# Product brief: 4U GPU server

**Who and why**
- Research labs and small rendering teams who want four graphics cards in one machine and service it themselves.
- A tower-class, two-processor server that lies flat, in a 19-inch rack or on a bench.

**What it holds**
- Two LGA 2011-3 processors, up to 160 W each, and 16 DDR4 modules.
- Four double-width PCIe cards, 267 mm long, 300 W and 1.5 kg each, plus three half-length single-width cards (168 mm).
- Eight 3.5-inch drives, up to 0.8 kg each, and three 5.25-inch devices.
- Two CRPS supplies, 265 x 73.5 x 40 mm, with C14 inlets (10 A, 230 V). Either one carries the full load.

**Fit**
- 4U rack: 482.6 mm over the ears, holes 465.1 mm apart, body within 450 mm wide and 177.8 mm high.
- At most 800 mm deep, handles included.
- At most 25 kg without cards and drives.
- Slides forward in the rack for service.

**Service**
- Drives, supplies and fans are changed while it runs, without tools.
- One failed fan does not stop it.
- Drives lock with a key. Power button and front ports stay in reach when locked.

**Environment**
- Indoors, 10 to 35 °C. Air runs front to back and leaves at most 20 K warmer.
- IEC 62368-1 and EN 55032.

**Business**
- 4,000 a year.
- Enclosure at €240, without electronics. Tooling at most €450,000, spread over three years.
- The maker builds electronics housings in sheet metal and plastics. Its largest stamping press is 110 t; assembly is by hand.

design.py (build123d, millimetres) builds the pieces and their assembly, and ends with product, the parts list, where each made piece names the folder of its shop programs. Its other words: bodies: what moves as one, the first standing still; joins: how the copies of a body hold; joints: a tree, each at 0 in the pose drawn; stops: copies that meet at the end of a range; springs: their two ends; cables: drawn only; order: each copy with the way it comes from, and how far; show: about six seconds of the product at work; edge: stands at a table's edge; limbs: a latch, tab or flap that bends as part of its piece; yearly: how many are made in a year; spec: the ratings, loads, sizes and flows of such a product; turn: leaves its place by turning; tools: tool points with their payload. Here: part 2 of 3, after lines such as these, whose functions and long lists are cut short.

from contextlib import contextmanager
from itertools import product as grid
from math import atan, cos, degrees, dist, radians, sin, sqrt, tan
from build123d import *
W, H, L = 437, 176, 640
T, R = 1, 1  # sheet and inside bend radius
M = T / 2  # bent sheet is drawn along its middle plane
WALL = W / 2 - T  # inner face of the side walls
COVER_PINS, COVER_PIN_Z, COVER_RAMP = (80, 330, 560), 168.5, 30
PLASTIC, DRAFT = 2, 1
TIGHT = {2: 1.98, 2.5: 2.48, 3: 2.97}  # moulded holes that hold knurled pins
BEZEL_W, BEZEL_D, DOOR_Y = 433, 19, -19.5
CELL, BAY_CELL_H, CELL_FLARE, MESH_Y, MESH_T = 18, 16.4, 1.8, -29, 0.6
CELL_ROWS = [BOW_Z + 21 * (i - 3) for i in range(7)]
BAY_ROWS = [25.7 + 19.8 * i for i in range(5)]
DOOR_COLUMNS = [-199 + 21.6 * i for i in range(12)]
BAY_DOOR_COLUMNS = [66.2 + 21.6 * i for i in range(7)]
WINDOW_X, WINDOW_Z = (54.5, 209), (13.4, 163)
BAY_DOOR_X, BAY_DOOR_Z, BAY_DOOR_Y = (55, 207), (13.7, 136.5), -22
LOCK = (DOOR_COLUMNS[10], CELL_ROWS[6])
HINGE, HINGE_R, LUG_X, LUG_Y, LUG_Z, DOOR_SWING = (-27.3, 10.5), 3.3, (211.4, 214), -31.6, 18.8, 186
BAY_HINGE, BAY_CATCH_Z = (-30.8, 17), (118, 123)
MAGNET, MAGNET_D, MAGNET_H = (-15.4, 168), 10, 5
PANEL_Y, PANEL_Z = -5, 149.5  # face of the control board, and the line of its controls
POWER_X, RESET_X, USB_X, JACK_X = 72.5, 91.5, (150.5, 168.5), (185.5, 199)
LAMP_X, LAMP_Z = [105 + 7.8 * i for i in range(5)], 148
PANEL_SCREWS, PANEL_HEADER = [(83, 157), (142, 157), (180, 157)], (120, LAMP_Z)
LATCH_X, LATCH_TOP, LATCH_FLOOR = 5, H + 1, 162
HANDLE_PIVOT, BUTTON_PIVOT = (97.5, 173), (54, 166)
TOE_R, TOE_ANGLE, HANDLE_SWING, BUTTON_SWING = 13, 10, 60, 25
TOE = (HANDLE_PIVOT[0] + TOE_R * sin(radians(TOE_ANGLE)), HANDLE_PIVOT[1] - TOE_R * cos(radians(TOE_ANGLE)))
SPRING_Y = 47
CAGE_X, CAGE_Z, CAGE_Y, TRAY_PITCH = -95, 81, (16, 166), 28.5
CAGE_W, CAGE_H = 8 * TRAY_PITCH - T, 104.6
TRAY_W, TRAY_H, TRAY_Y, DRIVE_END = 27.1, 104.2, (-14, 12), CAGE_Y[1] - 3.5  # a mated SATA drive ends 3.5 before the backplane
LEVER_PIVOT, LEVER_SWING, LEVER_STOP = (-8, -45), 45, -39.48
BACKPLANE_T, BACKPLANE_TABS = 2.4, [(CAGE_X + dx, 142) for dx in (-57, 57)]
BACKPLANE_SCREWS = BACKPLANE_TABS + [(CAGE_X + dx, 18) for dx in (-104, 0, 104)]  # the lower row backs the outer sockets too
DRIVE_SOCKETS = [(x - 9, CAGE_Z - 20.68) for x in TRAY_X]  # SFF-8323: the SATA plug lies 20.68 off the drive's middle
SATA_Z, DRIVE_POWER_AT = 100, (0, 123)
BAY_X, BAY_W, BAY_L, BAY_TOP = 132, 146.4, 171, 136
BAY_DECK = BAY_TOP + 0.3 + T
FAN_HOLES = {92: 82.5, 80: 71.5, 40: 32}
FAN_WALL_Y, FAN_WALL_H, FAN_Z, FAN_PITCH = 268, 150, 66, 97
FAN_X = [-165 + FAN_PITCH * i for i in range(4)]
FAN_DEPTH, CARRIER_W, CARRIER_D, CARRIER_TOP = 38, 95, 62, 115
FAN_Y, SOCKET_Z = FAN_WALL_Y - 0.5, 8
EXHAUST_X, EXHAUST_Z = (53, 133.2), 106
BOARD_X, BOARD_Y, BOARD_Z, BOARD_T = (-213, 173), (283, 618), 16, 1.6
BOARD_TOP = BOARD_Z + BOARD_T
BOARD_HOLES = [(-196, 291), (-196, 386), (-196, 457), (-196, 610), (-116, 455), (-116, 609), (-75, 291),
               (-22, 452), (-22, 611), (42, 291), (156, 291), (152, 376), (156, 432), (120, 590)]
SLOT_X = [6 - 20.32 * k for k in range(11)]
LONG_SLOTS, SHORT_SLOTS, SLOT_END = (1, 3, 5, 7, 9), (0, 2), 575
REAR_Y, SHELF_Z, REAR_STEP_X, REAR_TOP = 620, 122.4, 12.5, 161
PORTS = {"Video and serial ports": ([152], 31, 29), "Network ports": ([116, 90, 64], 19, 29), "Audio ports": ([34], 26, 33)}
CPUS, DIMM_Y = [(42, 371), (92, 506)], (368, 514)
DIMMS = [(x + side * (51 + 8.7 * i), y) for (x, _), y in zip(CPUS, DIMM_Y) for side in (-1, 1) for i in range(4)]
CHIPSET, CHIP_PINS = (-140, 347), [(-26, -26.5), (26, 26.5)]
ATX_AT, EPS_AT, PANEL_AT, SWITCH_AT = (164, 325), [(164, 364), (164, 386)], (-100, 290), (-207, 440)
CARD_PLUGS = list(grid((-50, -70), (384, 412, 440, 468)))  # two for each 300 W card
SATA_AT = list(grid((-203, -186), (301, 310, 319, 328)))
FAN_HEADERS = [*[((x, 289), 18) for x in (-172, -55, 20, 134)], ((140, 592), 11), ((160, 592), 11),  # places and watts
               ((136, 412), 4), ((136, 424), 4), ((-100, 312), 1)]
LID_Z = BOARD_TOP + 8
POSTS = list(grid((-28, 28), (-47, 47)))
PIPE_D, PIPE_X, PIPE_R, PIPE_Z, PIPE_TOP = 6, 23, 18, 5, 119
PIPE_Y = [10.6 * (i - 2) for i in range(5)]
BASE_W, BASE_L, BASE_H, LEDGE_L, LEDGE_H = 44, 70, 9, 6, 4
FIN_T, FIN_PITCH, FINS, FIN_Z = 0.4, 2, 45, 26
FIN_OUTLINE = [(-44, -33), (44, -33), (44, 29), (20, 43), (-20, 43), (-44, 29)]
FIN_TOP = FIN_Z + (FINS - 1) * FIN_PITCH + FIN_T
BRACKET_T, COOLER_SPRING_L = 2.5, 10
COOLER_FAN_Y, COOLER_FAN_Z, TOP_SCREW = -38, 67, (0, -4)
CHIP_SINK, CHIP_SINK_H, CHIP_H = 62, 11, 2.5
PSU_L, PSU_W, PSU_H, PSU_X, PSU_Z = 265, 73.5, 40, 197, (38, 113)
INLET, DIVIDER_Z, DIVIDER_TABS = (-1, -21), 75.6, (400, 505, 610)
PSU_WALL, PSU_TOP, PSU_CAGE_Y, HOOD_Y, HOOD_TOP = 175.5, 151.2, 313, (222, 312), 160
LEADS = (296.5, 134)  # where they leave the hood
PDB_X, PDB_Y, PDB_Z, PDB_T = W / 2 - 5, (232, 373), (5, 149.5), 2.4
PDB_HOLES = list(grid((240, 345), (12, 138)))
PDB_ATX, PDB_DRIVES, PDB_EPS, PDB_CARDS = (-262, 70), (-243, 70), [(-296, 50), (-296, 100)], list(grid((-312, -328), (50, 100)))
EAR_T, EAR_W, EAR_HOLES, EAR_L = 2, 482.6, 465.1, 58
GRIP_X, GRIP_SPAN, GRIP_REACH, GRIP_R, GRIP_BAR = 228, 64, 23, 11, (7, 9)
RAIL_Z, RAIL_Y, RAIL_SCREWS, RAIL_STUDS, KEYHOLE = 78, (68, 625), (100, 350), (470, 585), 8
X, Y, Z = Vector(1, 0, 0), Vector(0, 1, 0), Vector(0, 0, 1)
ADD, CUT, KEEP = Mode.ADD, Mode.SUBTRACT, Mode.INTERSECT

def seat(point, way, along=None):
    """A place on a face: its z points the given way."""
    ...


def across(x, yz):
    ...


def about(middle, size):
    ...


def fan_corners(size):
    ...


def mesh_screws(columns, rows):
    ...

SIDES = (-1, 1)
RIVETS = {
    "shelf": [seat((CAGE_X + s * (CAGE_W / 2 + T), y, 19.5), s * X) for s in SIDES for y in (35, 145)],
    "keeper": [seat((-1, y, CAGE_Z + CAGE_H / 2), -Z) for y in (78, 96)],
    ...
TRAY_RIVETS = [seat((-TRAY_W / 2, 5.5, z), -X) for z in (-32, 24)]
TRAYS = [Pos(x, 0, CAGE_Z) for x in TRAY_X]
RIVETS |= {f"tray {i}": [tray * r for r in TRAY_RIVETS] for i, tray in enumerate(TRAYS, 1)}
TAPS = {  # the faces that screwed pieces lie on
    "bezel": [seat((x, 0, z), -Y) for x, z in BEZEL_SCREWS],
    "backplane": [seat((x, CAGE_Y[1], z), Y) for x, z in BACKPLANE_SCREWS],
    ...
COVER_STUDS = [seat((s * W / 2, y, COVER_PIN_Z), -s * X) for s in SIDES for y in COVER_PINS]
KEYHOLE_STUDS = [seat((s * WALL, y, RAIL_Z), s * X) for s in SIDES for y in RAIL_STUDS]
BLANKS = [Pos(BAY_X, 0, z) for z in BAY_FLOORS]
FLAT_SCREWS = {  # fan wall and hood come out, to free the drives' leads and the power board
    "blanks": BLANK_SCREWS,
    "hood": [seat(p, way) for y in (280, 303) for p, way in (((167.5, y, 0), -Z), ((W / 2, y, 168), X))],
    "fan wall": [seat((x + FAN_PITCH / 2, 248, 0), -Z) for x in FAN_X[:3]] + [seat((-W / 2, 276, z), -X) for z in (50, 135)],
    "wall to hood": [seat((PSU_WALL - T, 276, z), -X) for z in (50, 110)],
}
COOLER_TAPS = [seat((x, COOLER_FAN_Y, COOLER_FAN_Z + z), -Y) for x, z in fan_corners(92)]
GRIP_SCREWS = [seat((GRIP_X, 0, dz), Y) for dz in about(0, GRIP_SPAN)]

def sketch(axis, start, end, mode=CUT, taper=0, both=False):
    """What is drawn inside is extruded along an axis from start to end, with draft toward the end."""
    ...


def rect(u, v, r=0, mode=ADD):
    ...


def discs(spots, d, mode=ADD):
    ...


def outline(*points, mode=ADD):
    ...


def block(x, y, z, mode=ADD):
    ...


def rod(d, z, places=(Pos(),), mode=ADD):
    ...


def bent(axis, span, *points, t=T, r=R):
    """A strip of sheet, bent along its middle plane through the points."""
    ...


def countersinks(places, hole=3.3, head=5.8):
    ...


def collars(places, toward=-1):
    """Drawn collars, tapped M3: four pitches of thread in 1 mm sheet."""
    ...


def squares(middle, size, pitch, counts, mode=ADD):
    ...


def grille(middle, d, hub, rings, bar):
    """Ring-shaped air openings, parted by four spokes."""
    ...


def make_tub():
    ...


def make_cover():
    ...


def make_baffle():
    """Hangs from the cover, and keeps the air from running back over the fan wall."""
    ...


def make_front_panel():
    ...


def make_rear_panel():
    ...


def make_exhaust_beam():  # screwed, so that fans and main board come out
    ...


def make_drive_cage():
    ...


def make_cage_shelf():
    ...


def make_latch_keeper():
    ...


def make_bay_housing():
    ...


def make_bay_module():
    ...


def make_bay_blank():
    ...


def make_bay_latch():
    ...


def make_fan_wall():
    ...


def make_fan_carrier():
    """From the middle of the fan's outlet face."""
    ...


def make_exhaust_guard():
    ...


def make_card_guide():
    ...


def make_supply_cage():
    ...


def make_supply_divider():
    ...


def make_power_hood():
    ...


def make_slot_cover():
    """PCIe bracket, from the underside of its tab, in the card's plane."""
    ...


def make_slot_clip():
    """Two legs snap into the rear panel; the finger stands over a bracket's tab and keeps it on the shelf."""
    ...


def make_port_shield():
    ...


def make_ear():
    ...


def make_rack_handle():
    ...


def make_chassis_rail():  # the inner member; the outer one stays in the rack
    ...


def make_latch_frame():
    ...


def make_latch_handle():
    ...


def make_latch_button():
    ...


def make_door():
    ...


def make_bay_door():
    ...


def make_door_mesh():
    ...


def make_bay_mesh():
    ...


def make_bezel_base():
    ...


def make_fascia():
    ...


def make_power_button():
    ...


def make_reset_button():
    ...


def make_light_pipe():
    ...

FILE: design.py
# Drive trays, from the middle of the bay's mouth
def make_tray_pan():
    x, z = -TRAY_W / 2 + M, TRAY_H / 2 - M
    with BuildPart() as pan:
        bent("y", (9, DRIVE_END), (TRAY_W / 2 - 0.3, -z), (x, -z), (x, z), (TRAY_W / 2 - 0.3, z))
        with sketch("x", *about(x, T), ADD):
            rect((-5, 9), (-49, 49))
            rect((-5, 0), (-56, 56))  # these ears stop on the front panel
        with sketch("x", *about(x, T)):
            for y in (52, 120):
                rect(about(y, 52), (-32, 32), 6)
            discs([(86, z) for z in (-40, 40)], 4)
        # the drive's 6-32 side screws lie flush, to pass the cage
        countersinks([seat((x + M + 6.35, DRIVE_END - 28.5 - dy, s * TRAY_H / 2), s * Z) for s in SIDES for dy in (0, 101.6)], 3.7, 6.2)
        countersinks(TRAY_RIVETS)
    return pan.part

def make_tray_front():
    left, right, (front, rear) = -TRAY_W / 2 + T, TRAY_W / 2, TRAY_Y
    with BuildPart() as part:
        with sketch("y", rear, front, ADD, 0.5):
            rect((left, right), (-51, 51), 1.5)
        with sketch("y", rear, front + 1.5, CUT, 0.5):
            rect((left + 0.94, right - 1.5), (-49.46, 49.46), 0.6)
        with sketch("y", front + 1.5, 6, ADD, 0.5):  # cheeks beside the lever, and the bridge on which it stops
            rect((-5.9, 5.9), (-50, LEVER_STOP + 2))
            rect((-4.3, 4.3), (-50, LEVER_STOP), mode=CUT)
        with sketch("y", front, -4, CUT, 0.5):
            rect((-4.3, 4.3), (-49.4, 44))
        with sketch("y", front, front + 1.5):
            for x in (-8.5, 8.8):
                squares((x, 5), (5.2, 12.4), (0, 14), (1, 6))
        with sketch("y", rear, -7, CUT, 0.5):
            rect((-4.45, 4.45), (-53, -47))
        rod(3.3, (-3, 0), TRAY_RIVETS, CUT)
        with sketch("x", -20, 20):
            discs([LEVER_PIVOT], TIGHT[2.5])
    return part.part


def make_tray_lever():
    with BuildPart() as lever:
        with sketch("x", 0, 4, ADD, 0.5, both=True):
            outline((-14, -45), (-14, 33), (5, 33), (6.3, 34.4), (6.3, 38.8), (4.9, 40), (-16, 41.8), (-16.5, 38), (-18.2, 38), (-18.2, 43.8),
                    (-12.3, 43.8), (-12.3, 45.1), (-11.5, 45.1), (-8, 43.1), (5.8, 41.9), (8.2, 39.6), (8.2, 33.6), (5.8, 31), (-9.5, 31),
                    (-9.5, -35.8), (4, -49), (4, -54), (1.4, -54), (1.4, -51.8), (-4, -51), (-6.5, -48.6), (-10, -48.2))
            discs([(-10.2, -40.2), (-3.2, -46.8)], 2.6, CUT)  # these core the hub out
        with sketch("x", -4, 4):
            discs([LEVER_PIVOT], 2.7)
    return lever.part


# Coolers. The paste between each chip and its sink is left out
def pipe_path(plane):
    with BuildLine(plane) as path:
        FilletPolyline((-PIPE_X, PIPE_TOP), (-PIPE_X, PIPE_Z), (PIPE_X, PIPE_Z), (PIPE_X, PIPE_TOP), radius=PIPE_R)
    return path.wire()


def pipe(d):
    with BuildPart() as part:
        with BuildSketch(Plane.XY.offset(PIPE_TOP)), Locations((-PIPE_X, 0)):
            Circle(d / 2)
        sweep(path=pipe_path(Plane.XZ))
    return part.part


def make_heat_pipe():
    with BuildPart() as part:
        add(pipe(PIPE_D))
        fillet(part.edges().group_by(Axis.Z)[-1], 2.2)
    return part.part


def make_cooler_base():
    with BuildPart() as groove:
        add(pipe(PIPE_D + 0.1))
        with sketch("y", *about(0, PIPE_D + 0.1), ADD):
            rect((-PIPE_X, PIPE_X), (PIPE_Z, PIPE_TOP - 10), PIPE_R)
    with BuildPart() as base:
        block(about(0, BASE_W), about(0, BASE_L), (0, LEDGE_H))
        block(about(0, BASE_W), about(0, BASE_L - 2 * LEDGE_L), (0, BASE_H))
        add([Pos(0, y, 0) * groove.part for y in PIPE_Y], mode=CUT)
    return base.part


def make_cooler_bracket():
    with BuildPart() as bracket:
        with sketch("z", LEDGE_H, LEDGE_H + BRACKET_T, ADD):
            rect((-35, 35), (-54, 54), 7)
            rect(about(0, BASE_W + 1), about(0, BASE_L - 2 * LEDGE_L + 0.3), mode=CUT)
            discs(POSTS, 5.4, CUT)
    return bracket.part


def make_fin_stack():
    pipes, high = list(grid((-PIPE_X, PIPE_X), PIPE_Y)), FIN_TOP - FIN_Z
    (left, front), _, (right, rear) = FIN_OUTLINE[:3]
    with BuildPart() as fin:
        with sketch("z", 0, FIN_T, ADD):
            outline(*FIN_OUTLINE)
    with BuildPart() as stack:
        add([Pos(0, 0, i * FIN_PITCH) * fin.part for i in range(FINS)])
        with sketch("z", 0, high, ADD):
            discs(pipes, PIPE_D + 0.1 + 2 * FIN_T)
            rect((left, left + FIN_T), (front, rear))
            rect((right - FIN_T, right), (front, rear))
        with sketch("z", 0, high):
            discs(pipes, PIPE_D + 0.1)
            discs([TOP_SCREW], 3.2)
    return stack.part


def make_cooler_top():
    y = COOLER_FAN_Y + M
    with BuildPart() as top:
        bent("x", (-46, 46), (y, COOLER_FAN_Z - 46), (y, FIN_TOP + M), (FIN_OUTLINE[3][1], FIN_TOP + M))
        with sketch("z", FIN_TOP, FIN_TOP + T):
            for s in SIDES:
                outline((s * 46, 27.8), (s * 46, 43), (s * 20, 43))
            discs(grid((-PIPE_X, PIPE_X), PIPE_Y), PIPE_D + 0.3)
            discs([TOP_SCREW], 4.5)
        with sketch("y", *about(y, T)):
            discs([(0, COOLER_FAN_Z)], 85)
        collars(COOLER_TAPS)
    return top.part


def chip_sink_section():
    """(y, z) round the extrusion: thin fins, and two thick ones for the fan's screws."""
    half, points = CHIP_SINK / 2, []
    for y, thick in [(-21.5, 1.2), (-16, 4.6), *[(3.6 * i, 1.2) for i in range(-3, 4)], (16, 4.6), (21.5, 1.2)]:
        points += [(y - thick / 2, 2.5), (y - thick / 2, CHIP_SINK_H), (y + thick / 2, CHIP_SINK_H), (y + thick / 2, 2.5)]
    return [(half, 2.5), (half, 0), (-half, 0), (-half, 2.5), *points]


def make_chip_sink():
    with BuildPart() as sink:
        with sketch("x", *about(0, CHIP_SINK), ADD):
            outline(*chip_sink_section())
        with sketch("z", 0, CHIP_SINK_H):
            discs(CHIP_PINS, 3.2)
            discs(fan_corners(40), 2.3)
    return sink.part


def make_main_board():
    with BuildPart() as board:
        with sketch("z", 0, BOARD_T, ADD):
            rect(BOARD_X, BOARD_Y, 2)
            discs(BOARD_HOLES + [(CHIPSET[0] + x, CHIPSET[1] + y) for x, y in CHIP_PINS], 3.2, CUT)
    return board.part


def make_backplane():
    """Seen from behind: x runs against the chassis's, y is the height."""
    with BuildPart() as board:
        with sketch("z", 0, BACKPLANE_T, ADD) as face:
            rect(about(2.5 - CAGE_X, CAGE_W + 3), (12, 134))
            for x, z in BACKPLANE_TABS:
                outline((-x - 20, 134), (-x - 9, 148), (-x + 9, 148), (-x + 20, 134))
            fillet(face.vertices(), 2)
            for x, _ in DRIVE_SOCKETS[:-1]:
                rect(about(-x - TRAY_PITCH / 2, 14), (36, 108), 3, CUT)
            discs([(-x, z) for x, z in BACKPLANE_SCREWS], 3.2, CUT)
    return board.part


def make_power_board():
    """Seen from inside: x runs against the chassis's y, y is the height."""
    with BuildPart() as board:
        with sketch("z", 0, PDB_T, ADD):
            rect((-PDB_Y[1], -PDB_Y[0]), PDB_Z, 2)
            discs([(-y, z) for y, z in PDB_HOLES], 3.2, CUT)
    return board.part


def make_control_board():
    with BuildPart() as board:
        with sketch("z", 0, BOARD_T, ADD):
            rect((62, 207), (138, 161), 1)
            discs(PANEL_SCREWS, 3.2, CUT)
    return board.part


# Bought parts
def screw(d, length, head, high, point=0.35):
    with BuildPart() as part:
        rod(d, (-length, 0))
        chamfer(part.edges().group_by(Axis.Z)[0], point)
        rod(head, (0, high))
        fillet(part.edges().group_by(Axis.Z)[-1], high / 2)
        with sketch("z", high, high / 3):
            Rectangle(head / 2, head / 8)
            Rectangle(head / 8, head / 2)
    return part.part


def turned(*points):
    with BuildPart() as part:
        with BuildSketch(Plane.XZ):
            outline(*points)
        revolve(axis=Axis.Z)
    return part.part


def tube(outer, bore, length):
    return turned((bore / 2, 0), (outer / 2, 0), (outer / 2, length), (bore / 2, length))


def flat_screw(length):
    return turned((0, 0), (2.9, 0), (1.5, -0.8), (1.5, -length), (0, -length))


def clinch_pin(length):
    return turned((0, 0), (2.045, 0), (2.045, T), (2, T), (2, length - 0.4), (1.6, length), (0, length))


def make_rivet():
    return turned((0.8, 0), (2.9, 0), (1.6, -0.75), (1.6, -2 * T), (2.3, -2 * T), (2.3, -3.2), (1.6, -4.4), (0.8, -4.4))


def make_fan_frame(size, depth):
    """From the middle of the outlet face; the inlet is at +z."""
    with BuildPart() as frame:
        for span in ((0, depth / 7), (depth * 6 / 7, depth)):
            with sketch("z", *span, ADD):
                RectangleRounded(size, size, size / 24)
        with sketch("z", 0, depth, ADD):
            discs(fan_corners(size), 7.6 if size > 40 else 6)
        with sketch("z", 0, depth):
            discs(fan_corners(size), 4.3 if size > 40 else 3.3)
        rod(size - 0.4, (0, depth))
        rod(size * 0.95, (0, depth), mode=CUT)
        with sketch("z", 0, depth / 10, ADD):
            Circle(size * 0.2)
            Rectangle(size * 0.97, size / 25)
            Rectangle(size / 25, size * 0.97)
    return frame.part


def make_fan_rotor(size, depth):
    low, high = depth / 10 + 0.3, depth - 0.6
    with BuildPart() as rotor:
        with PolarLocations(size * 0.3, 7), Locations(Pos(0, 0, (low + high) / 2) * Rot(45, 0, 0)):
            Box(size * 0.36, (high - low) * 1.2, size / 70)
        rod(size * 0.93, (low, high), mode=KEEP)
        rod(size * 0.4, (low, high))
    return rotor.part


def make_wire_guard():
    with BuildPart() as guard:
        with sketch("z", 0, 1.6, ADD):
            discs([(0, 0)], 88)
            for angle in (45, -45):
                Rectangle(FAN_HOLES[92] * sqrt(2), 1.6, rotation=angle)
            discs(fan_corners(92), 8)
            discs(fan_corners(92), 3.6, CUT)
        with sketch("z", 0, 1.6):
            grille((0, 0), 84.8, 22, 4, 1.6)
    return guard.part


def make_fan_plug():
    with BuildPart() as plug:
        block((-7, 7), (0, 10), (12, 19))
        block((-5, 5), (3, 7), (7, 12))
        chamfer(plug.edges().group_by(Axis.Z)[0], 1.5)
        with Locations(seat((0, 0, 15.5), -Y)):  # split peg with a barb
            add(turned((1, 0), (1.9, 0), (1.9, PLASTIC + 0.05), (2.5, PLASTIC + 0.05), (2.5, 2.8), (1.6, 5), (1, 5)))
        block((-0.6, 0.6), (-5, 0), (12, 19), CUT)
    return plug.part


def make_fan_socket():
    with BuildPart() as socket:
        block((-8, 8), (0.3, FAN_DEPTH + 0.5), (2 * T, 11.8))
        with sketch("z", 11.8, 6.5):
            rect((-5.2, 5.2), (2.8, 7.2))
        with sketch("y", FAN_DEPTH + 0.5, FAN_DEPTH - 9):
            discs([(-4, SOCKET_Z)], 2.3)
    return socket.part


def make_card_plug():
    with BuildPart() as plug:
        block((-9, 9), (-10, 1), (0, 9.6))
        block((-1.7, 1.7), (-7, 8), (9.6, 12))
        with sketch("y", 1, 10, ADD):
            squares((0, 4.8), (3.6, 3.6), (4.2, 4.2), (4, 2))
    return plug.part

def make_grommet():
    with BuildPart() as grommet:
        for span, lip in ((about(0, T), 0), ((M, M + 1.5), 1.2), ((-M - 1.5, -M), 1.2)):
            with sketch("x", *span, ADD):
                RectangleRounded(23 + lip, 39 + lip, 0.5)
                RectangleRounded(20, 36, 1, mode=CUT)
    return grommet.part


def make_edge_trim():
    with BuildPart() as trim:
        with sketch("z", 4.5, 28.5, ADD):
            rect((-0.5, 2.2), (-0.8, T + 0.8), 0.4)
            rect((0, 3), (0.02, T - 0.02), mode=CUT)
    return trim.part


def make_supply():
    """From the middle of its rear face."""
    x = -PSU_H / 2
    with BuildPart() as unit:
        block(about(0, PSU_H), (-PSU_L, 0), about(0, PSU_W))
        with sketch("y", 0, -19):
            rect(about(INLET[0], 20), about(INLET[1], 28))
        with sketch("y", 0, -3):
            grille((1, 16), 34, 14, 2, 1.2)
        block((x, x + 4), (-45, 0), (0, 10), CUT)
    return unit.part


def make_supply_contacts():
    with BuildPart() as fingers:
        block(about(PSU_H / 2 - 8.5, 1.6), (-PSU_L - 11, -PSU_L), (-32, 32))
    return fingers.part


def make_supply_inlet():
    """IEC 60320 C14."""
    x, z = INLET
    with BuildPart() as inlet:
        block(about(x, 20), (-19, 0), about(z, 28))
        with sketch("y", 0, -17):
            outline((x - 8.15, z - 12.12), (x + 3.2, z - 12.12), (x + 8.15, z - 7.2), (x + 8.15, z + 7.2), (x + 3.2, z + 12.12), (x - 8.15, z + 12.12))
        with sketch("y", -17, -3.5, ADD):
            squares((x - 2, z), (4, 2), (0, 14), (1, 2))
        with sketch("y", -17, -0.5, ADD):
            rect(about(x + 2, 4), about(z, 2))
    return inlet.part


def make_supply_handle():
    with BuildPart() as handle:
        with sketch("x", 14, 18, ADD):
            rect((-6, 28), (-6, 35), 5)
            rect((-2, 23), (-1, 30), 2, CUT)
            rect((-6, 0), (-6, 35), mode=CUT)
    return handle.part


def make_supply_latch():
    x = -PSU_H / 2
    with BuildPart() as latch:
        with sketch("z", 1, 9, ADD):
            outline((x, -45), (x, -29.5), (x - 1.4, -25), (x - 1.4, -24), (x, -24), (x, 16), (x + 0.8, 16), (x + 0.8, -45))
    return latch.part


def make_supply_socket():
    with BuildPart() as socket:
        block((-13.5, 0), (-14, 0), (-35, 35))
        with sketch("z", -32.6, 32.6):
            x = PSU_X + PSU_H / 2 - 8.5 - (PDB_X - PDB_T)
            outline((x - 2.4, 0), (x - 0.9, -2), (x - 0.9, -11.5), (x + 0.9, -11.5), (x + 0.9, -2), (x + 2.4, 0))
    return socket.part


def make_cpu_socket():
    with BuildPart() as socket:
        block((-29, 29), (-33, 33), (0, 5.5))
        block((-33, 33), (-52, 52), (0, 2))
        block(about(0, 45.2), about(0, 52.7), (3.5, 6), CUT)
        with sketch("z", 0, 10, ADD):
            discs(POSTS, 7)
        with sketch("z", 2, 10):
            discs(POSTS, 4)
    return socket.part


def make_processor():
    with BuildPart() as cpu:
        block(about(0, 45), about(0, 52.5), (-4.5, -3))
        block(about(0, 38), about(0, 42), (-3, 0))
    return cpu.part


def edge_socket(wide, length, high, slot, latches):
    with BuildPart() as socket:
        block(about(0, wide), about(0, length), (0, high))
        for y in latches:
            block(about(0, wide - 1), about(y, 4), (0, high + 10))
            block(about(0, slot[0]), about(y, 6), (high + 6.2, high + 8))
        block(about(0, slot[0]), about(0, slot[1]), (2.4, high), CUT)
    return socket.part


def make_memory():
    with BuildPart() as module:
        with sketch("x", -0.7, 0.7, ADD):
            rect(about(0, 133.35), (0, 31.25))
            squares((0, 11), (4.2, 2.6), (133.35, 0), (2, 1), CUT)
        with sketch("x", -1.8, 1.8, ADD):
            squares((0, 18.5), (10.5, 20), (14, 0), (9, 1))
    return module.part


def make_ports(name):
    _, wide, high = PORTS[name]
    with BuildPart() as ports:
        block(about(0, wide), (-22, -0.5), (0, high))
        block(about(0, wide - 2), (-0.5, 1), (1, high - 1))
        with sketch("y", 1, -12):
            if name == "Network ports":  # an RJ45 jack over two USB sockets
                squares((0, 8.5), (12.5, 5.1), (0, 7.5), (1, 2))
                rect(about(0, 11.9), (17.5, 24.3))
                rect(about(0, 6.3), (24.3, 26.6))
            elif name == "Audio ports":
                discs(grid((-6, 6), (6.5, 16.5, 26.5)), 3.6)
            else:
                for z in (7.5, 21.5):
                    outline((-7.3, z - 4), (7.3, z - 4), (8.5, z + 4), (-8.5, z + 4))
    return ports.part


def make_usb_socket():
    with BuildPart() as socket:
        with sketch("z", 0, 14.6, ADD):
            RectangleRounded(14.4, 7, 1)
        block(about(0, 12.5), about(0, 5.1), (5, 14.6), CUT)
    return socket.part


def make_usb_tongue():
    with BuildPart() as tongue:
        block(about(0, 11.1), (0.1, 1.95), (5, 14.2))
    return tongue.part


def make_jack():
    return turned((0, 0), (5, 0), (5, 11.5), (3.5, 11.5), (3.5, 15.5), (3, 16), (1.8, 16), (1.8, 2), (0, 2))


def make_switch():
    with BuildPart() as body:
        block((-3, 3), (-3, 3), (0, 3.5))
        rod(3.6, (1.75, 3.5), mode=CUT)
    return body.part


def make_lock_barrel():
    with BuildPart() as barrel:
        rod(12, (-11.5, 0))
        block(about(0, 10.6), (-7, 7), (-12, 0), KEEP)
        rod(13.4, (0, 5))
        fillet(barrel.edges().group_by(Axis.Z)[-1], 0.8)
        rod(7.2, (-11.5, 5), mode=CUT)
        block((-0.7, 0.7), (0, 4.6), (3, 5), CUT)
        block((0, 4.6), (-0.7, 0.7), (3, 5), CUT)
    return barrel.part


def make_lock_plug():
    with BuildPart() as plug:
        rod(7.1, (-12.3, 0))
        rod(4.6, (0, 4.8))
        block((1.2, 2.4), (-0.6, 0.6), (1, 5), CUT)
        block(about(0, 4), about(0, 4), (-15, -12.3))
    return plug.part


def make_lock_cam():
    """Unlocked; a quarter turn puts it behind the bezel base's face."""
    with BuildPart() as cam:
        with sketch("z", -12.3, -13.8, ADD):
            rect((-14, 4.5), (-4.5, 4.5), 3)
            Rectangle(4, 4, mode=CUT)
    return cam.part


def make_lock_nut():
    with BuildPart() as nut:
        with sketch("z", -PLASTIC, -PLASTIC - 2.5, ADD):
            RegularPolygon(7, 6, major_radius=False)
            Circle(6, mode=CUT)
    return nut.part


def make_intrusion_switch():
    with BuildPart() as switch:
        block((0, 1), (-11, 11), (140, 158))
        block((1, 11), (-10, 10), (150, 158))
        with sketch("x", 5, 9, ADD):  # the leaf that the cover presses down
            outline((-9, 158), (-8.4, 158), (6, H - T - 0.5), (10, H - T - 0.5), (10, H - T), (5.8, H - T))
        with sketch("x", 0, 1):
            discs([(-6, 146), (6, 146)], 3.3)
    return switch.part


def make_chipset():
    with BuildPart() as chip:
        block(about(0, 25), about(0, 25), (0, 1.6))
        block(about(0, 10), about(0, 10), (1.6, CHIP_H))
    return chip.part


# Places
def on_board(x, y, z=0):
    return Pos(x, y, BOARD_TOP + z)


def on_panel(x, z, out=0):
    return seat((x, PANEL_Y - out, z), -Y)


def lifted(places, by):
    return [p * Pos(0, 0, by) for p in places]


LATCH = Pos(LATCH_X, 0, 0)
SUPPLIES = [Pos(PSU_X, L, z) for z in PSU_Z]
COOLERS = [Pos(x, y, LID_Z) for x, y in CPUS]
CARRIERS = [Pos(x, FAN_Y, FAN_Z) for x in FAN_X]
MAIN_FANS = [c * seat((0, 0, 0), -Y) for c in CARRIERS]
EXHAUST_FANS = [seat((x, REAR_Y, EXHAUST_Z), -Y) for x in EXHAUST_X]
COOLER_FANS = [c * seat((0, COOLER_FAN_Y, COOLER_FAN_Z), -Y) for c in COOLERS]
CHIP_FAN = on_board(*CHIPSET, CHIP_H + CHIP_SINK_H)  # it comes off for cards over 250 long in the two slots behind it
EARS = [Pos(0, 0, H / 2) * Rot(0, turn, 0) for turn in (180, 0)]
LOCK_SEAT = seat((LOCK[0], MESH_Y, LOCK[1]), -Y)
SCREWS = {
    "bezel": lifted(TAPS["bezel"], PLASTIC), "backplane": lifted(TAPS["backplane"], BACKPLANE_T), "ears": lifted(TAPS["ears"], EAR_T),
    "board": [on_board(x, y) for x, y in BOARD_HOLES], "power board": [seat((PDB_X - PDB_T, y, z), -X) for y, z in PDB_HOLES]}
SHORT_SCREWS = {"rails": lifted(TAPS["rails"], T), "slots": lifted(TAPS["slots"][:3], 0.8), "beam": lifted(TAPS["beam"], T),
                "guide": lifted(TAPS["guide"], 3), "bay latch": lifted(TAPS["bay latch"], 3)}
FAN_SCREWS = {
    **{f"fan {i}": [fan * Pos(x, y, FAN_DEPTH + PLASTIC) for x, y in fan_corners(92)] for i, fan in enumerate(MAIN_FANS, 1)},
    **{f"guard {i}": [fan * Pos(x, y, FAN_DEPTH + PLASTIC) for x, y in fan_corners(80)] for i, fan in enumerate(EXHAUST_FANS, 1)},
    "exhaust": [fan * seat((x, y, -T), -Z) for fan in EXHAUST_FANS for x, y in fan_corners(80)]}
MESH_SCREWS = [seat((x, MESH_Y + MESH_T, z), Y) for x, z in mesh_screws(DOOR_COLUMNS, CELL_ROWS) + mesh_screws(BAY_DOOR_COLUMNS, BAY_ROWS)]

if __name__ == "__main__":
    def each(shape, places):
        return [place * shape for place in places]

    def all_of(table):
        return [place for group in table.values() for place in group]

    assembly = Compound(children=[
        make_tub(),  # Tub-1
        make_front_panel(),  # Front panel-1
        make_rear_panel(),  # Rear panel-1
        make_exhaust_beam(),  # Exhaust beam-1
        make_port_shield(),  # Port shield-1
        make_drive_cage(),  # Drive cage-1
        make_cage_shelf(),  # Cage shelf-1
        make_latch_keeper(),  # Latch keeper-1
        make_bay_housing(),  # Bay housing-1
        make_bay_module(),  # Bay module-1
        *each(make_bay_blank(), BLANKS),  # Bay blank
        Pos(BAY_X, 0, BAY_DECK) * make_bay_latch(),  # Bay latch-1
        make_fan_wall(),  # Fan wall-1
        Pos(0, FAN_WALL_Y + T, 0) * make_card_guide(),  # Card guide-1
        make_supply_cage(),  # Supply cage-1
        make_supply_divider(),  # Supply divider-1
        make_power_hood(),  # Power hood-1
        Pos(PSU_WALL + M, *LEADS) * make_grommet(),  # Grommet-1
        Pos(-WALL + 4, FAN_WALL_Y, 0) * make_edge_trim(),  # Edge trim-1
        *each(make_slot_cover(), [Pos(x, REAR_Y, SHELF_Z) for x in SLOT_X[:3]]),  # Slot cover
        *each(make_slot_clip(), [Pos(x - 8, L - T, SHELF_Z) for x in SLOT_X]),  # Slot clip
        *each(make_ear(), EARS),  # Ear
        *each(make_rack_handle(), [ear * Pos(GRIP_X, -EAR_T, 0) for ear in EARS]),  # Rack handle
        *each(make_chassis_rail(), [Pos(0, 0, RAIL_Z) * Rot(0, turn, 0) * Pos(W / 2, 0, 0) for turn in (180, 0)]),  # Chassis rail
        make_cover(),  # Cover-1
        make_baffle(),  # Baffle-1
        *each(clinch_pin(6), COVER_STUDS[:3]),  # Cover pin
        *each(clinch_pin(20), COVER_STUDS[3:]),  # Long cover pin
        *each(turned((0, 0), (2.045, 0), (2.045, T), (2, T), (2, 2.2), (3.5, 2.2), (3.5, 3.2), (0, 3.2)), KEYHOLE_STUDS),  # Rail stud
        LATCH * make_latch_frame(),  # Latch frame-1
        LATCH * make_latch_handle(),  # Latch handle-1
        LATCH * make_latch_button(),  # Latch button-1
        *each(tube(2.5, 0, 55), [across(LATCH_X - 27.5, p) for p in (HANDLE_PIVOT, BUTTON_PIVOT)]),  # Latch pin
        across(LATCH_X - 24.5, TOE) * tube(3, 0, 49),  # Toe pin-1
        Pos(LATCH_X, SPRING_Y, LATCH_FLOOR) * tube(5.6, 4.6, LATCH_TOP - PLASTIC - LATCH_FLOOR),  # Latch spring-1
        make_bezel_base(),  # Bezel base-1
        make_door(),  # Door-1
        make_bay_door(),  # Bay door-1
        make_door_mesh(),  # Door mesh-1
        make_bay_mesh(),  # Bay mesh-1
        *each(tube(3, 0, 8), [across(x, HINGE) for x in (-BEZEL_W / 2, BEZEL_W / 2 - 8)]),  # Door pin
        across(WINDOW_X[0] - 1.8, BAY_HINGE) * tube(2, 0, 4),  # Short bay pin-1
        across(BAY_DOOR_X[1] - 2.2, BAY_HINGE) * tube(2, 0, 11),  # Long bay pin-1
        *each(tube(MAGNET_D, 0, MAGNET_H), [seat((MAGNET[0], -BEZEL_D, MAGNET[1]), Y), seat((MAGNET[0], DOOR_Y, MAGNET[1]), -Y)]),  # Magnet
        LOCK_SEAT * make_lock_barrel(),  # Lock barrel-1
        LOCK_SEAT * make_lock_plug(),  # Lock plug-1
        LOCK_SEAT * make_lock_cam(),  # Lock cam-1
        LOCK_SEAT * make_lock_nut(),  # Lock nut-1
        make_fascia(),  # Fascia-1
        make_light_pipe(),  # Light pipe-1
        seat((0, PANEL_Y + BOARD_T, 0), -Y) * make_control_board(),  # Control board-1
        *each(make_switch(), [on_panel(x, PANEL_Z) for x in (POWER_X, RESET_X)]),  # Switch
        *each(tube(3.5, 0, 11), [on_panel(x, PANEL_Z, 2) for x in (POWER_X, RESET_X)]),  # Switch plunger
        on_panel(POWER_X, PANEL_Z, 13) * make_power_button(),  # Power button-1
        on_panel(RESET_X, PANEL_Z, 13) * make_reset_button(),  # Reset button-1
        *each(make_usb_socket(), [on_panel(x, PANEL_Z) for x in USB_X]),  # USB socket
        *each(make_usb_tongue(), [on_panel(x, PANEL_Z) for x in USB_X]),  # USB tongue
        on_panel(JACK_X[0], LAMP_Z) * make_jack(),  # Headphone jack-1
        on_panel(JACK_X[1], LAMP_Z) * make_jack(),  # Microphone jack-1
        *each(make_tray_pan(), TRAYS),  # Tray pan
        *each(make_tray_front(), TRAYS),  # Tray front
        *each(make_tray_lever(), TRAYS),  # Tray lever
        *each(tube(2.5, 0, 25), [tray * across(-12, LEVER_PIVOT) for tray in TRAYS]),  # Lever pin
        seat((0, CAGE_Y[1], 0), Y, -X) * make_backplane(),  # Backplane-1
        *each(make_fan_carrier(), CARRIERS),  # Fan carrier
        *each(make_fan_frame(92, FAN_DEPTH), MAIN_FANS),  # Main fan
        *each(make_fan_rotor(92, FAN_DEPTH), MAIN_FANS),  # Main fan rotor
        *each(make_fan_plug(), [Pos(x, FAN_Y - FAN_DEPTH, 0) for x in FAN_X]),  # Fan plug
        *each(make_fan_socket(), [Pos(x, FAN_Y - FAN_DEPTH, 0) for x in FAN_X]),  # Fan socket
        *each(make_fan_frame(80, FAN_DEPTH), EXHAUST_FANS),  # Exhaust fan
        *each(make_fan_rotor(80, FAN_DEPTH), EXHAUST_FANS),  # Exhaust fan rotor
        *each(make_exhaust_guard(), lifted(EXHAUST_FANS, FAN_DEPTH)),  # Exhaust guard
        *each(make_supply(), SUPPLIES),  # Supply
        *each(make_supply_contacts(), SUPPLIES),  # Supply contacts
        *each(make_supply_inlet(), SUPPLIES),  # Supply inlet
        *each(make_supply_handle(), SUPPLIES),  # Supply handle
        *each(make_supply_latch(), SUPPLIES),  # Supply latch
        *each(make_supply_socket(), [Pos(PDB_X - PDB_T, L - PSU_L, z) for z in PSU_Z]),  # Supply socket
        seat((PDB_X, 0, 0), -X, -Y) * make_power_board(),  # Power board-1
        Pos(0, 0, BOARD_Z) * make_main_board(),  # Main board-1
        *each(make_cpu_socket(), [on_board(*p) for p in CPUS]),  # Processor socket
        *each(make_processor(), COOLERS),  # Processor
        *each(edge_socket(6.4, 142, 6, (1.4, 133.6), (-69, 69)), [on_board(*p) for p in DIMMS[::2]]),  # Black memory socket
        *each(edge_socket(6.4, 142, 6, (1.4, 133.6), (-69, 69)), [on_board(*p) for p in DIMMS[1::2]]),  # Blue memory socket
        *each(make_memory(), [on_board(*p, 2.4) for p in DIMMS[1::2]]),  # Memory
        *each(edge_socket(7.5, 89, 11, (1.8, 85), (-46,)), [on_board(SLOT_X[k], SLOT_END - 44.5) for k in LONG_SLOTS]),  # Long card socket
        *each(edge_socket(7.5, 56, 11, (1.8, 52), ()), [on_board(SLOT_X[k], SLOT_END - 28) for k in SHORT_SLOTS]),  # Short card socket
        *each(make_ports("Video and serial ports"), [on_board(x, REAR_Y) for x in PORTS["Video and serial ports"][0]]),  # Video and serial ports
        *each(make_ports("Network ports"), [on_board(x, REAR_Y) for x in PORTS["Network ports"][0]]),  # Network ports
        *each(make_ports("Audio ports"), [on_board(x, REAR_Y) for x in PORTS["Audio ports"][0]]),  # Audio ports
        *each(make_card_plug(), [on_board(*p) for p in CARD_PLUGS]),  # Card plug
        on_board(*CHIPSET) * make_chipset(),  # Chipset-1
        on_board(*CHIPSET, CHIP_H) * make_chip_sink(),  # Chipset sink-1
        *each(turned((0.7, -9), (1.1, -9), (2, -7), (2, -6.6), (1.5, -6.6), (1.5, 0), (3, 0), (3, 1.2), (0.7, 1.2)),
              [on_board(CHIPSET[0] + x, CHIPSET[1] + y, CHIP_H + 2.5) for x, y in CHIP_PINS]),  # Push pin
        CHIP_FAN * make_fan_frame(40, 10),  # Chipset fan-1
        CHIP_FAN * make_fan_rotor(40, 10),  # Chipset fan rotor-1
        *each(make_cooler_base(), COOLERS),  # Cooler base
        *each(make_cooler_bracket(), COOLERS),  # Cooler bracket
        *each(make_heat_pipe(), [c * Pos(0, y, 0) for c in COOLERS for y in PIPE_Y]),  # Heat pipe
        *each(make_fin_stack(), lifted(COOLERS, FIN_Z)),  # Fin stack
        *each(make_cooler_top(), COOLERS),  # Cooler top
        *each(make_fan_frame(92, 25), COOLER_FANS),  # Cooler fan
        *each(make_fan_rotor(92, 25), COOLER_FANS),  # Cooler fan rotor
        *each(make_wire_guard(), lifted(COOLER_FANS, 25)),  # Wire guard

        *each(tube(8, 5.6, COOLER_SPRING_L), [c * Pos(x, y, LEDGE_H + BRACKET_T) for c in COOLERS for x, y in POSTS]),  # Cooler spring
        *each(turned((0, -6), (2, -6), (2, 0), (2.5, 0), (2.5, 14.5), (4.5, 14.5), (4.5, 17.5), (0, 17.5)),
              [c * Pos(x, y, 2) for c in COOLERS for x, y in POSTS]),  # Shoulder screw
        Pos(-WALL, 190, 0) * make_intrusion_switch(),  # Intrusion switch-1
        *each(make_rivet(), all_of(RIVETS)),  # Rivet
        *each(tube(4.2, 3, BOARD_Z), [Pos(x, y, 0) for x, y in BOARD_HOLES]),  # Standoff
        *each(tube(4.2, 3, 5), [seat((W / 2, y, z), -X) for y, z in PDB_HOLES]),  # Short standoff
        *each(screw(3, 6, 5.6, 2.4), all_of(SCREWS)),  # Screw
        *each(screw(3, 4, 5.6, 2.4), all_of(SHORT_SCREWS)),  # Short screw
        *each(screw(3, 30, 5.6, 2.4), [c * tap * Pos(0, 0, 26.6) for c in COOLERS for tap in COOLER_TAPS]),  # Long screw
        *each(flat_screw(4), all_of(FLAT_SCREWS)),  # Flat screw
        *each(flat_screw(8), [ear * p for ear in EARS for p in GRIP_SCREWS]),  # Handle screw
        *each(screw(4.8, 8, 7, 1.4), all_of(FAN_SCREWS)),  # Fan screw
        *each(screw(2.2, 4.5, 4.2, 1.8, 0.7), MESH_SCREWS),  # Mesh screw
        *each(screw(2.9, 9.5, 5.5, 2.4, 1), [seat((x, PANEL_Y + BOARD_T, z), Y) for x, z in PANEL_SCREWS]
              + [seat((x - 4, FAN_WALL_Y + T, SOCKET_Z), Y) for x in FAN_X]),  # Panel screw
        *each(screw(2.9, 16, 5.5, 2.4, 1), [CHIP_FAN * Pos(x, y, 10) for x, y in fan_corners(40)]),  # Chipset fan screw
        *each(screw(4.2, 9.5, 8, 3.1, 1.4), [c * Pos(*TOP_SCREW, FIN_TOP + T) for c in COOLERS]),  # Top screw
    ])


def n(name, *numbers):
    """Names of copies: n("Ear", 2) is Ear-1 and Ear-2, n("Ear", 2, 2) is Ear-2."""
    return [f"{name}-{i}" for i in range(numbers[0] if len(numbers) > 1 else 1, numbers[-1] + 1)]


def placed(name, table, *groups):
    """The copies of a fastener that stand in some groups of its table, with their places."""
    listed = [(group, place) for group in table for place in table[group]]
    return {f"{name}-{i}": place for i, (group, place) in enumerate(listed, 1) if group in groups}


def put(copies, way=None, travel=200):
    step = {"put": copies.split(", ") if isinstance(copies, str) else list(copies)}
    if isinstance(way, list):
        return step | {"path": way}
    return step | ({"from": way, "travel": travel} if way else {})


def fasten(name, table, *groups):
    """One step for each side that these fasteners come from."""
    sides = {}
    for copy, place in placed(name, table, *groups).items():
        sides.setdefault(tuple(round(v) for v in place.z_axis.direction), []).append(copy)
    return [put(copies, way, 12) for way, copies in sides.items()]


def group(name, way, travel, *steps):
    return [{"group": name, "steps": list(steps)}, put("@" + name, way, travel)]


def made(material, finish, *names, **more):
    return {name: {"folder": name.lower().replace(" ", "_"), "material": material, "finish": finish, **more} for name in names}


def bought(what, material, finish, *names, **more):
    return {name: {"bought": what, "material": material, "finish": finish, **more} for name in names}


def thread(d, pitch, start, end, male=True, at=(0, 0)):
    return {"male": male, "d": d, "pitch": pitch, "from": [*at, start], "to": [*at, end]}


def hinge(name, on, at, axis, span=None, **more):
    return {"name": name, "type": "hinge", "on": on, "moves": name, "at": at, "axis": axis, **({"range": span} if span else {}), **more}


def slide(name, on, at, axis, travel, **more):
    return {"name": name, "type": "slide", "on": on, "moves": name, "at": at, "axis": axis, "range": [0, travel], **more}


def lead(d, colours, *points, body="frame"):
    """Strands of some colours side by side, straight between the points and rounded at them."""
    p, colours, through = [Vector(v) for v in points], colours.split(), []
    for i, (a, b) in enumerate(zip(p, p[1:])):
        way, ease = (b - a).normalized(), min(25, 0.4 * (b - a).length)
        through += [(a + way * ease * (i > 0), way), (b - way * ease * (i < len(p) - 2), way)]
    shifts = [way * 0.4 * d * (len(colours) > 1) for way in (X + Y + Z, X - Y - Z, Y - X - Z, Z - X - Y)]
    return [{"d": d, "finish": f"{colour} plastic", "through": [[body, v + shift, way] for v, way in through]} for colour, shift in zip(colours, shifts)]


def down_to(at, high):
    """The last two points of a lead that drops onto a header of the main board."""
    return (*at, BOARD_TOP + high + 14), (*at, BOARD_TOP + high)


def into_plug(at):
    return (at[0], at[1] - 15, BOARD_TOP + 14), (at[0], at[1] - 10, BOARD_TOP + 5)


def from_power_board(at):
    return (PDB_X - PDB_T - 12, -at[0], at[1]), (188, -at[0], at[1] + 3)


LEFT_GAP = -WALL + 2.2  # between the fans and the wall
CABLES = [
    lead(5, "black red orange yellow", *from_power_board(PDB_ATX), (186, 290, 116), (176, 296, 122), (165, 304, 116),
         (166, 470, 92), (160, 492, 76), (153, 470, 62), (153, 345, 60), *down_to(ATX_AT, 12)),
    *[lead(4.5, "black yellow", *from_power_board(start), (188, y, 124), (176, y, 133), (163, y + 22, 122), (164, end[1] - 6, 70), *down_to(end, 12))
      for start, y, end in zip(PDB_EPS, (291, 300), EPS_AT)],
    *[lead(4.5, "black yellow", *from_power_board(start), (187, y + 3, z - 10), (176, y, z), (120, y - 4, z), (20, y + 3, z + 6), (-18, y + 14, z + 2),
           (end[0], end[1] - 30, 70), *into_plug(end)) for start, (y, z), end in zip(PDB_CARDS, grid((291, 300), (140, 147)), CARD_PLUGS)],
    *[lead(3, "black yellow", *into_plug(first)[::-1], (first[0] - 10, first[1] - 16, 55), *into_plug(second)) for first, second in zip(CARD_PLUGS, CARD_PLUGS[4:])],
    lead(3, "black red yellow", *from_power_board(PDB_DRIVES), (186, 212, 75), (150, 186, 85), (30, 187, 110), (DRIVE_POWER_AT[0], 190, DRIVE_POWER_AT[1]),
         (DRIVE_POWER_AT[0], CAGE_Y[1] + BACKPLANE_T + 12, DRIVE_POWER_AT[1])),
    lead(5, "white", (PANEL_HEADER[0], 3.4, LAMP_Z), (PANEL_HEADER[0], 18, LAMP_Z), (185, 70, 150), (200, 200, 148), (192, 270, 140), (176, 291, 128), (166, 280, 90),
         (150, 277, 20), (-70, 277, 20), *down_to(PANEL_AT, 6)),
    *[lead(2.4, "grey", (x, CAGE_Y[1] + BACKPLANE_T + 8.5, SATA_Z), (x, 184, SATA_Z - 3), (x, 187 + i, 40), (-207, 190 + i, 4 + 2.5 * i), (LEFT_GAP, 206, 4 + 2.5 * i),
           (LEFT_GAP, 270, 4 + 2.5 * i), (-212 + 2 * i, 279, 32), *down_to(end, 8.5)) for i, ((x, _), end) in enumerate(zip(DRIVE_SOCKETS, SATA_AT))],
    lead(1.2, "red black", (-211, 190, 150), (-212, 196, 60), (LEFT_GAP, 208, 26), (LEFT_GAP, 272, 26), (-213, 300, 48), (-211, 425, 48), *down_to(SWITCH_AT, 8)),
    *[lead(1.4, "black red yellow blue", (x + 22, FAN_Y - 10, 25), (x + 20, FAN_Y - 18, 17), (x + 14, FAN_Y - 33, 15.5), (x + 7, FAN_Y - 33, 15.5), body=f"fan {i}")
      for i, x in enumerate(FAN_X, 1)],
    *[lead(1.4, "black red yellow blue", *start, *down_to(end, 8)) for start, (end, _) in zip([
        *[[(x + 4, FAN_WALL_Y, SOCKET_Z), (x + 4, 276, SOCKET_Z + 2), (x + 2, 279, 30)] for x in FAN_X],
        *[[(x, 590, EXHAUST_Z - 40), (x + 10, 588, EXHAUST_Z - 48)] for x in EXHAUST_X],
        *[[(x + 46, y - 50, LID_Z + COOLER_FAN_Z), (x + 56, y - 52, 75)] for x, y in CPUS],
        [(CHIPSET[0] + 20, CHIPSET[1], 36), (CHIPSET[0] + 34, CHIPSET[1] - 8, 38)]], FAN_HEADERS)],
]


ZINC, STEEL, HOUSING, GREY, BLUE = "galvanised steel DX51D", "steel DC01", "PC-ABS V0", "#707175 paint", "#1f7fe0 plastic"
SUPPLY = "CRPS power supply 265 x 73.5 x 40, 2000 W, 12 V, 96%, with fan, fuse and C14 inlet"
SUPPLY_PIECES = ("Supply", "Supply contacts", "Supply inlet", "Supply handle")
TRAY_NUMBERS, FAN_NUMBERS = range(1, 9), range(1, 5)
BAY_FLEX, LEVER_FLEX, FAN_FLEX, SUPPLY_FLEX = 7, 6, 8, 4  # degrees that free each catch
OPEN, UNLATCHED = {"door": 90}, {"button": BUTTON_SWING, "handle": HANDLE_SWING}
COVER_WAY = Y.rotate(Axis.X, COVER_RAMP)
ROTORS = {f"main rotor {i}": (f"Main fan rotor-{i}", f"fan {i}", place) for i, place in enumerate(MAIN_FANS, 1)}
ROTORS |= {f"exhaust rotor {i}": (f"Exhaust fan rotor-{i}", "frame", place) for i, place in enumerate(EXHAUST_FANS, 1)}
ROTORS |= {f"cooler rotor {i}": (f"Cooler fan rotor-{i}", "frame", place) for i, place in enumerate(COOLER_FANS, 1)}
ROTORS |= {"chipset rotor": ("Chipset fan rotor-1", "frame", CHIP_FAN)}
SOLDERED = [*n("Processor socket", 2), *n("Black memory socket", 8), *n("Blue memory socket", 8), *n("Long card socket", 5),
            *n("Short card socket", 2), "Video and serial ports-1", *n("Network ports", 3), "Audio ports-1", "Chipset-1"]
CONTROLS = [*n("Switch", 2), *n("USB socket", 2), "Headphone jack-1", "Microphone jack-1"]

product = {
    "name": "4U tower GPU server",
    "yearly": 4000,
    "pieces": {
        **made(ZINC, "#1d1d1f paint", "Tub", "Cover", inside="zinc steel"),
        **made(ZINC, "zinc steel", "Front panel", "Rear panel", "Exhaust beam", "Drive cage", "Cage shelf", "Latch keeper", "Bay housing", "Bay module",
               "Fan wall", "Baffle", "Supply cage", "Supply divider", "Power hood", "Slot cover", "Chassis rail", "Tray pan", "Cooler bracket"),
        **made(ZINC, "#2c2c30 paint", "Bay blank"),
        **made("stainless steel 430", "stainless steel", "Port shield"),
        **made(STEEL, "#e8e8e4 paint", "Ear"),
        **made("aluminium 6063-T6", "#e8e8e4 paint", "Rack handle"),
        **made(STEEL, "#505154 paint", "Door mesh", "Bay mesh"),
        **made(HOUSING, GREY, "Door", "Bay door"),
        **made(HOUSING, "#2c2c30 plastic", "Bezel base"),
        **made(HOUSING, "#4a4b50 plastic", "Latch frame", "Latch handle"),
        **made(HOUSING, BLUE, "Latch button", "Bay latch", "Card guide", "Slot clip"),
        **made(HOUSING, "black plastic", "Fan carrier", "Exhaust guard", "Tray front"),
        **made("PC V0", "#a8551e plastic", "Tray lever"),
        **made("PC", "#2b2926 plastic", "Fascia"),
        **made("PC", "clear", "Light pipe"),
        **made("ABS", "chrome", "Power button"),
        **made("ABS", "#a04058 plastic", "Reset button"),
        **made("copper", "nickel", "Cooler base"),
        **made("aluminium 1050-H14", "nickel", "Fin stack"),
        **made(STEEL, "nickel", "Cooler top"),
        **made("aluminium 6063-T6", "aluminium", "Chipset sink"),
        **made("FR4", "#1c6b3a plastic", "Main board", "Backplane", "Power board", "Control board"),
        **made("spring steel", "steel", "Latch spring", "Cooler spring"),
        **bought("knurled self-clinching pin 4 x 6", "steel", "zinc steel", "Cover pin"),
        **bought("knurled self-clinching pin 4 x 20", "steel", "zinc steel", "Long cover pin"),
        **bought("knurled self-clinching keyhole stud 4 x 2.2", "steel", "zinc steel", "Rail stud"),
        **bought("knurled steel pin 2.5 x 55", "steel", "steel", "Latch pin"),
        **bought("hardened knurled pin 3 x 49", "bearing steel 100Cr6", "steel", "Toe pin"),
        **bought("knurled steel pin 2.5 x 25", "steel", "steel", "Lever pin"),
        **bought("knurled steel pin 3 x 8", "steel", "steel", "Door pin"),
        **bought("knurled steel pin 2 x 4", "steel", "steel", "Short bay pin"),
        **bought("knurled steel pin 2 x 11", "steel", "steel", "Long bay pin"),
        **bought("MAGNET 10x5", "neodymium", "nickel", "Magnet"),
        **bought("tubular cam lock 12 x 12", "zinc", "nickel", "Lock barrel", threads=[thread(12, 1, 0, -11.5)]),
        **bought("tubular cam lock 12 x 12", "zinc", "nickel", "Lock plug", "Lock cam"),
        **bought("tubular cam lock 12 x 12", "steel", "zinc steel", "Lock nut", threads=[thread(12, 1, -2, -4.5, False)]),
        **bought("tact switch 6 x 6 x 13", "PBT", "black plastic", "Switch", "Switch plunger", grams=0.2),
        **bought("USB 3 type A socket, upright", "brass", "nickel", "USB socket", grams=2),
        **bought("USB 3 type A socket, upright", "PBT", "#1060d0 plastic", "USB tongue", grams=0.3),
        **bought("3.5 mm jack socket, upright, green", "PBT", "#62d07a plastic", "Headphone jack", grams=1.5),
        **bought("3.5 mm jack socket, upright, pink", "PBT", "#f0809a plastic", "Microphone jack", grams=1.5),
        **bought("fan 92 x 38 12 V 18 W 140 CFM 320 Pa", "PBT", "black plastic", "Main fan", "Main fan rotor", grams=105),
        **bought("fan 80 x 38 12 V 11 W 90 CFM 260 Pa", "PBT", "black plastic", "Exhaust fan", "Exhaust fan rotor", grams=85),
        **bought("fan 92 x 25 12 V 4 W 60 CFM 70 Pa", "PBT", "black plastic", "Cooler fan", "Cooler fan rotor", grams=50),
        **bought("fan 40 x 10 12 V 1 W 6 CFM", "PBT", "black plastic", "Chipset fan", "Chipset fan rotor", grams=8),
        **bought("wire finger guard 92", "steel", "chrome", "Wire guard", grams=18),
        **bought("grommet for a 23 x 39 window", "rubber EPDM", "black rubber", "Grommet"),
        **bought("clip-on edge trim for 1 mm sheet", "PA6", "black plastic", "Edge trim", flexible=True),
        **bought("PCIe 8-pin plug on its lead", "PA6", "black plastic", "Card plug", grams=4),
        **bought("blind-mate plug, 4 poles", "PA6", "white plastic", "Fan plug", grams=2),
        **bought("blind-mate panel socket, 4 poles", "PA6", "white plastic", "Fan socket", grams=4),
        **bought(SUPPLY, "steel", "zinc steel", "Supply", grams=1120),
        **bought(SUPPLY, "copper", "gold", "Supply contacts", grams=4),
        **bought(SUPPLY, "PA6", "black plastic", "Supply inlet", grams=8),
        **bought(SUPPLY, "steel", "black paint", "Supply handle", grams=14),
        **bought(SUPPLY, "spring steel", "#a8551e paint", "Supply latch", grams=4, flexible=True),
        **bought("CRPS card-edge socket, 2 x 25 contacts, 200 A", "PBT", "black plastic", "Supply socket", grams=22),
        **bought("LGA 2011-3 socket with load frame", "steel", "steel", "Processor socket", grams=150, threads=[thread(4, 0.7, 10, 2, False, p) for p in POSTS]),
        **bought("processor LGA 2011-3, 8 cores, 85 W", "copper", "nickel", "Processor", grams=45),
        **bought("chipset BGA 25 x 25, 6.5 W", "FR4", "dark green plastic", "Chipset", grams=4),
        **bought("DDR4 socket, 288 contacts, black", "PA6", "black plastic", "Black memory socket", grams=9),
        **bought("DDR4 socket, 288 contacts, blue", "PA6", "#1c3f94 plastic", "Blue memory socket", grams=9),
        **bought("DDR4 DIMM 16 GB, 4 W", "FR4", "#17452a plastic", "Memory", grams=18),
        **bought("PCIe x16 socket", "PA6", "black plastic", "Long card socket", grams=9),
        **bought("PCIe x8 socket", "PA6", "black plastic", "Short card socket", grams=6),
        **bought("stacked D-sub sockets, video and serial", "steel", "nickel", "Video and serial ports", grams=22),
        **bought("RJ45 jack over two USB sockets", "brass", "nickel", "Network ports", grams=16),
        **bought("block of six 3.5 mm jack sockets", "brass", "nickel", "Audio ports", grams=16),
        **bought("heat pipe 6 x 260, bent to a U", "copper", "nickel", "Heat pipe", grams=24),
        **bought("sprung push pin 3 x 9", "PA6", "black plastic", "Push pin", flexible=True),
        **bought("shoulder screw M4, 5 x 14.5", "steel", "nickel", "Shoulder screw", threads=[thread(4, 0.7, 0, -6)]),
        **bought("intrusion leaf switch on its bracket", "steel", "zinc steel", "Intrusion switch", grams=8),
        **bought("steel blind rivet 3.2 x 6, countersunk", "mild steel", "zinc steel", "Rivet", set=True),
        **bought("STANDOFF M3x16", "steel", "zinc steel", "Standoff"),
        **bought("STANDOFF M3x5", "steel", "zinc steel", "Short standoff"),
        **bought("ISO7045 M3x6", "steel", "zinc steel", "Screw"),
        **bought("ISO7045 M3x4", "steel", "zinc steel", "Short screw"),
        **bought("ISO7045 M3x30", "steel", "zinc steel", "Long screw"),
        **bought("flat wafer-head screw M3 x 8", "steel", "zinc steel", "Handle screw", threads=[thread(3, 0.5, -0.8, -8)]),
        **bought("flat wafer-head screw M3 x 4", "steel", "zinc steel", "Flat screw", threads=[thread(3, 0.5, -0.8, -4)]),
        **bought("self-tapping fan screw 4.8 x 8", "steel", "zinc steel", "Fan screw", threads=[thread(4.8, -1.6, 0, -8)]),
        **bought("TAPPING 2.2x4.5", "steel", "zinc steel", "Mesh screw"),
        **bought("TAPPING 2.9x9.5", "steel", "zinc steel", "Panel screw"),
        **bought("TAPPING 2.9x16", "steel", "zinc steel", "Chipset fan screw"),
        **bought("TAPPING 4.2x9.5", "steel", "nickel", "Top screw"),
    },
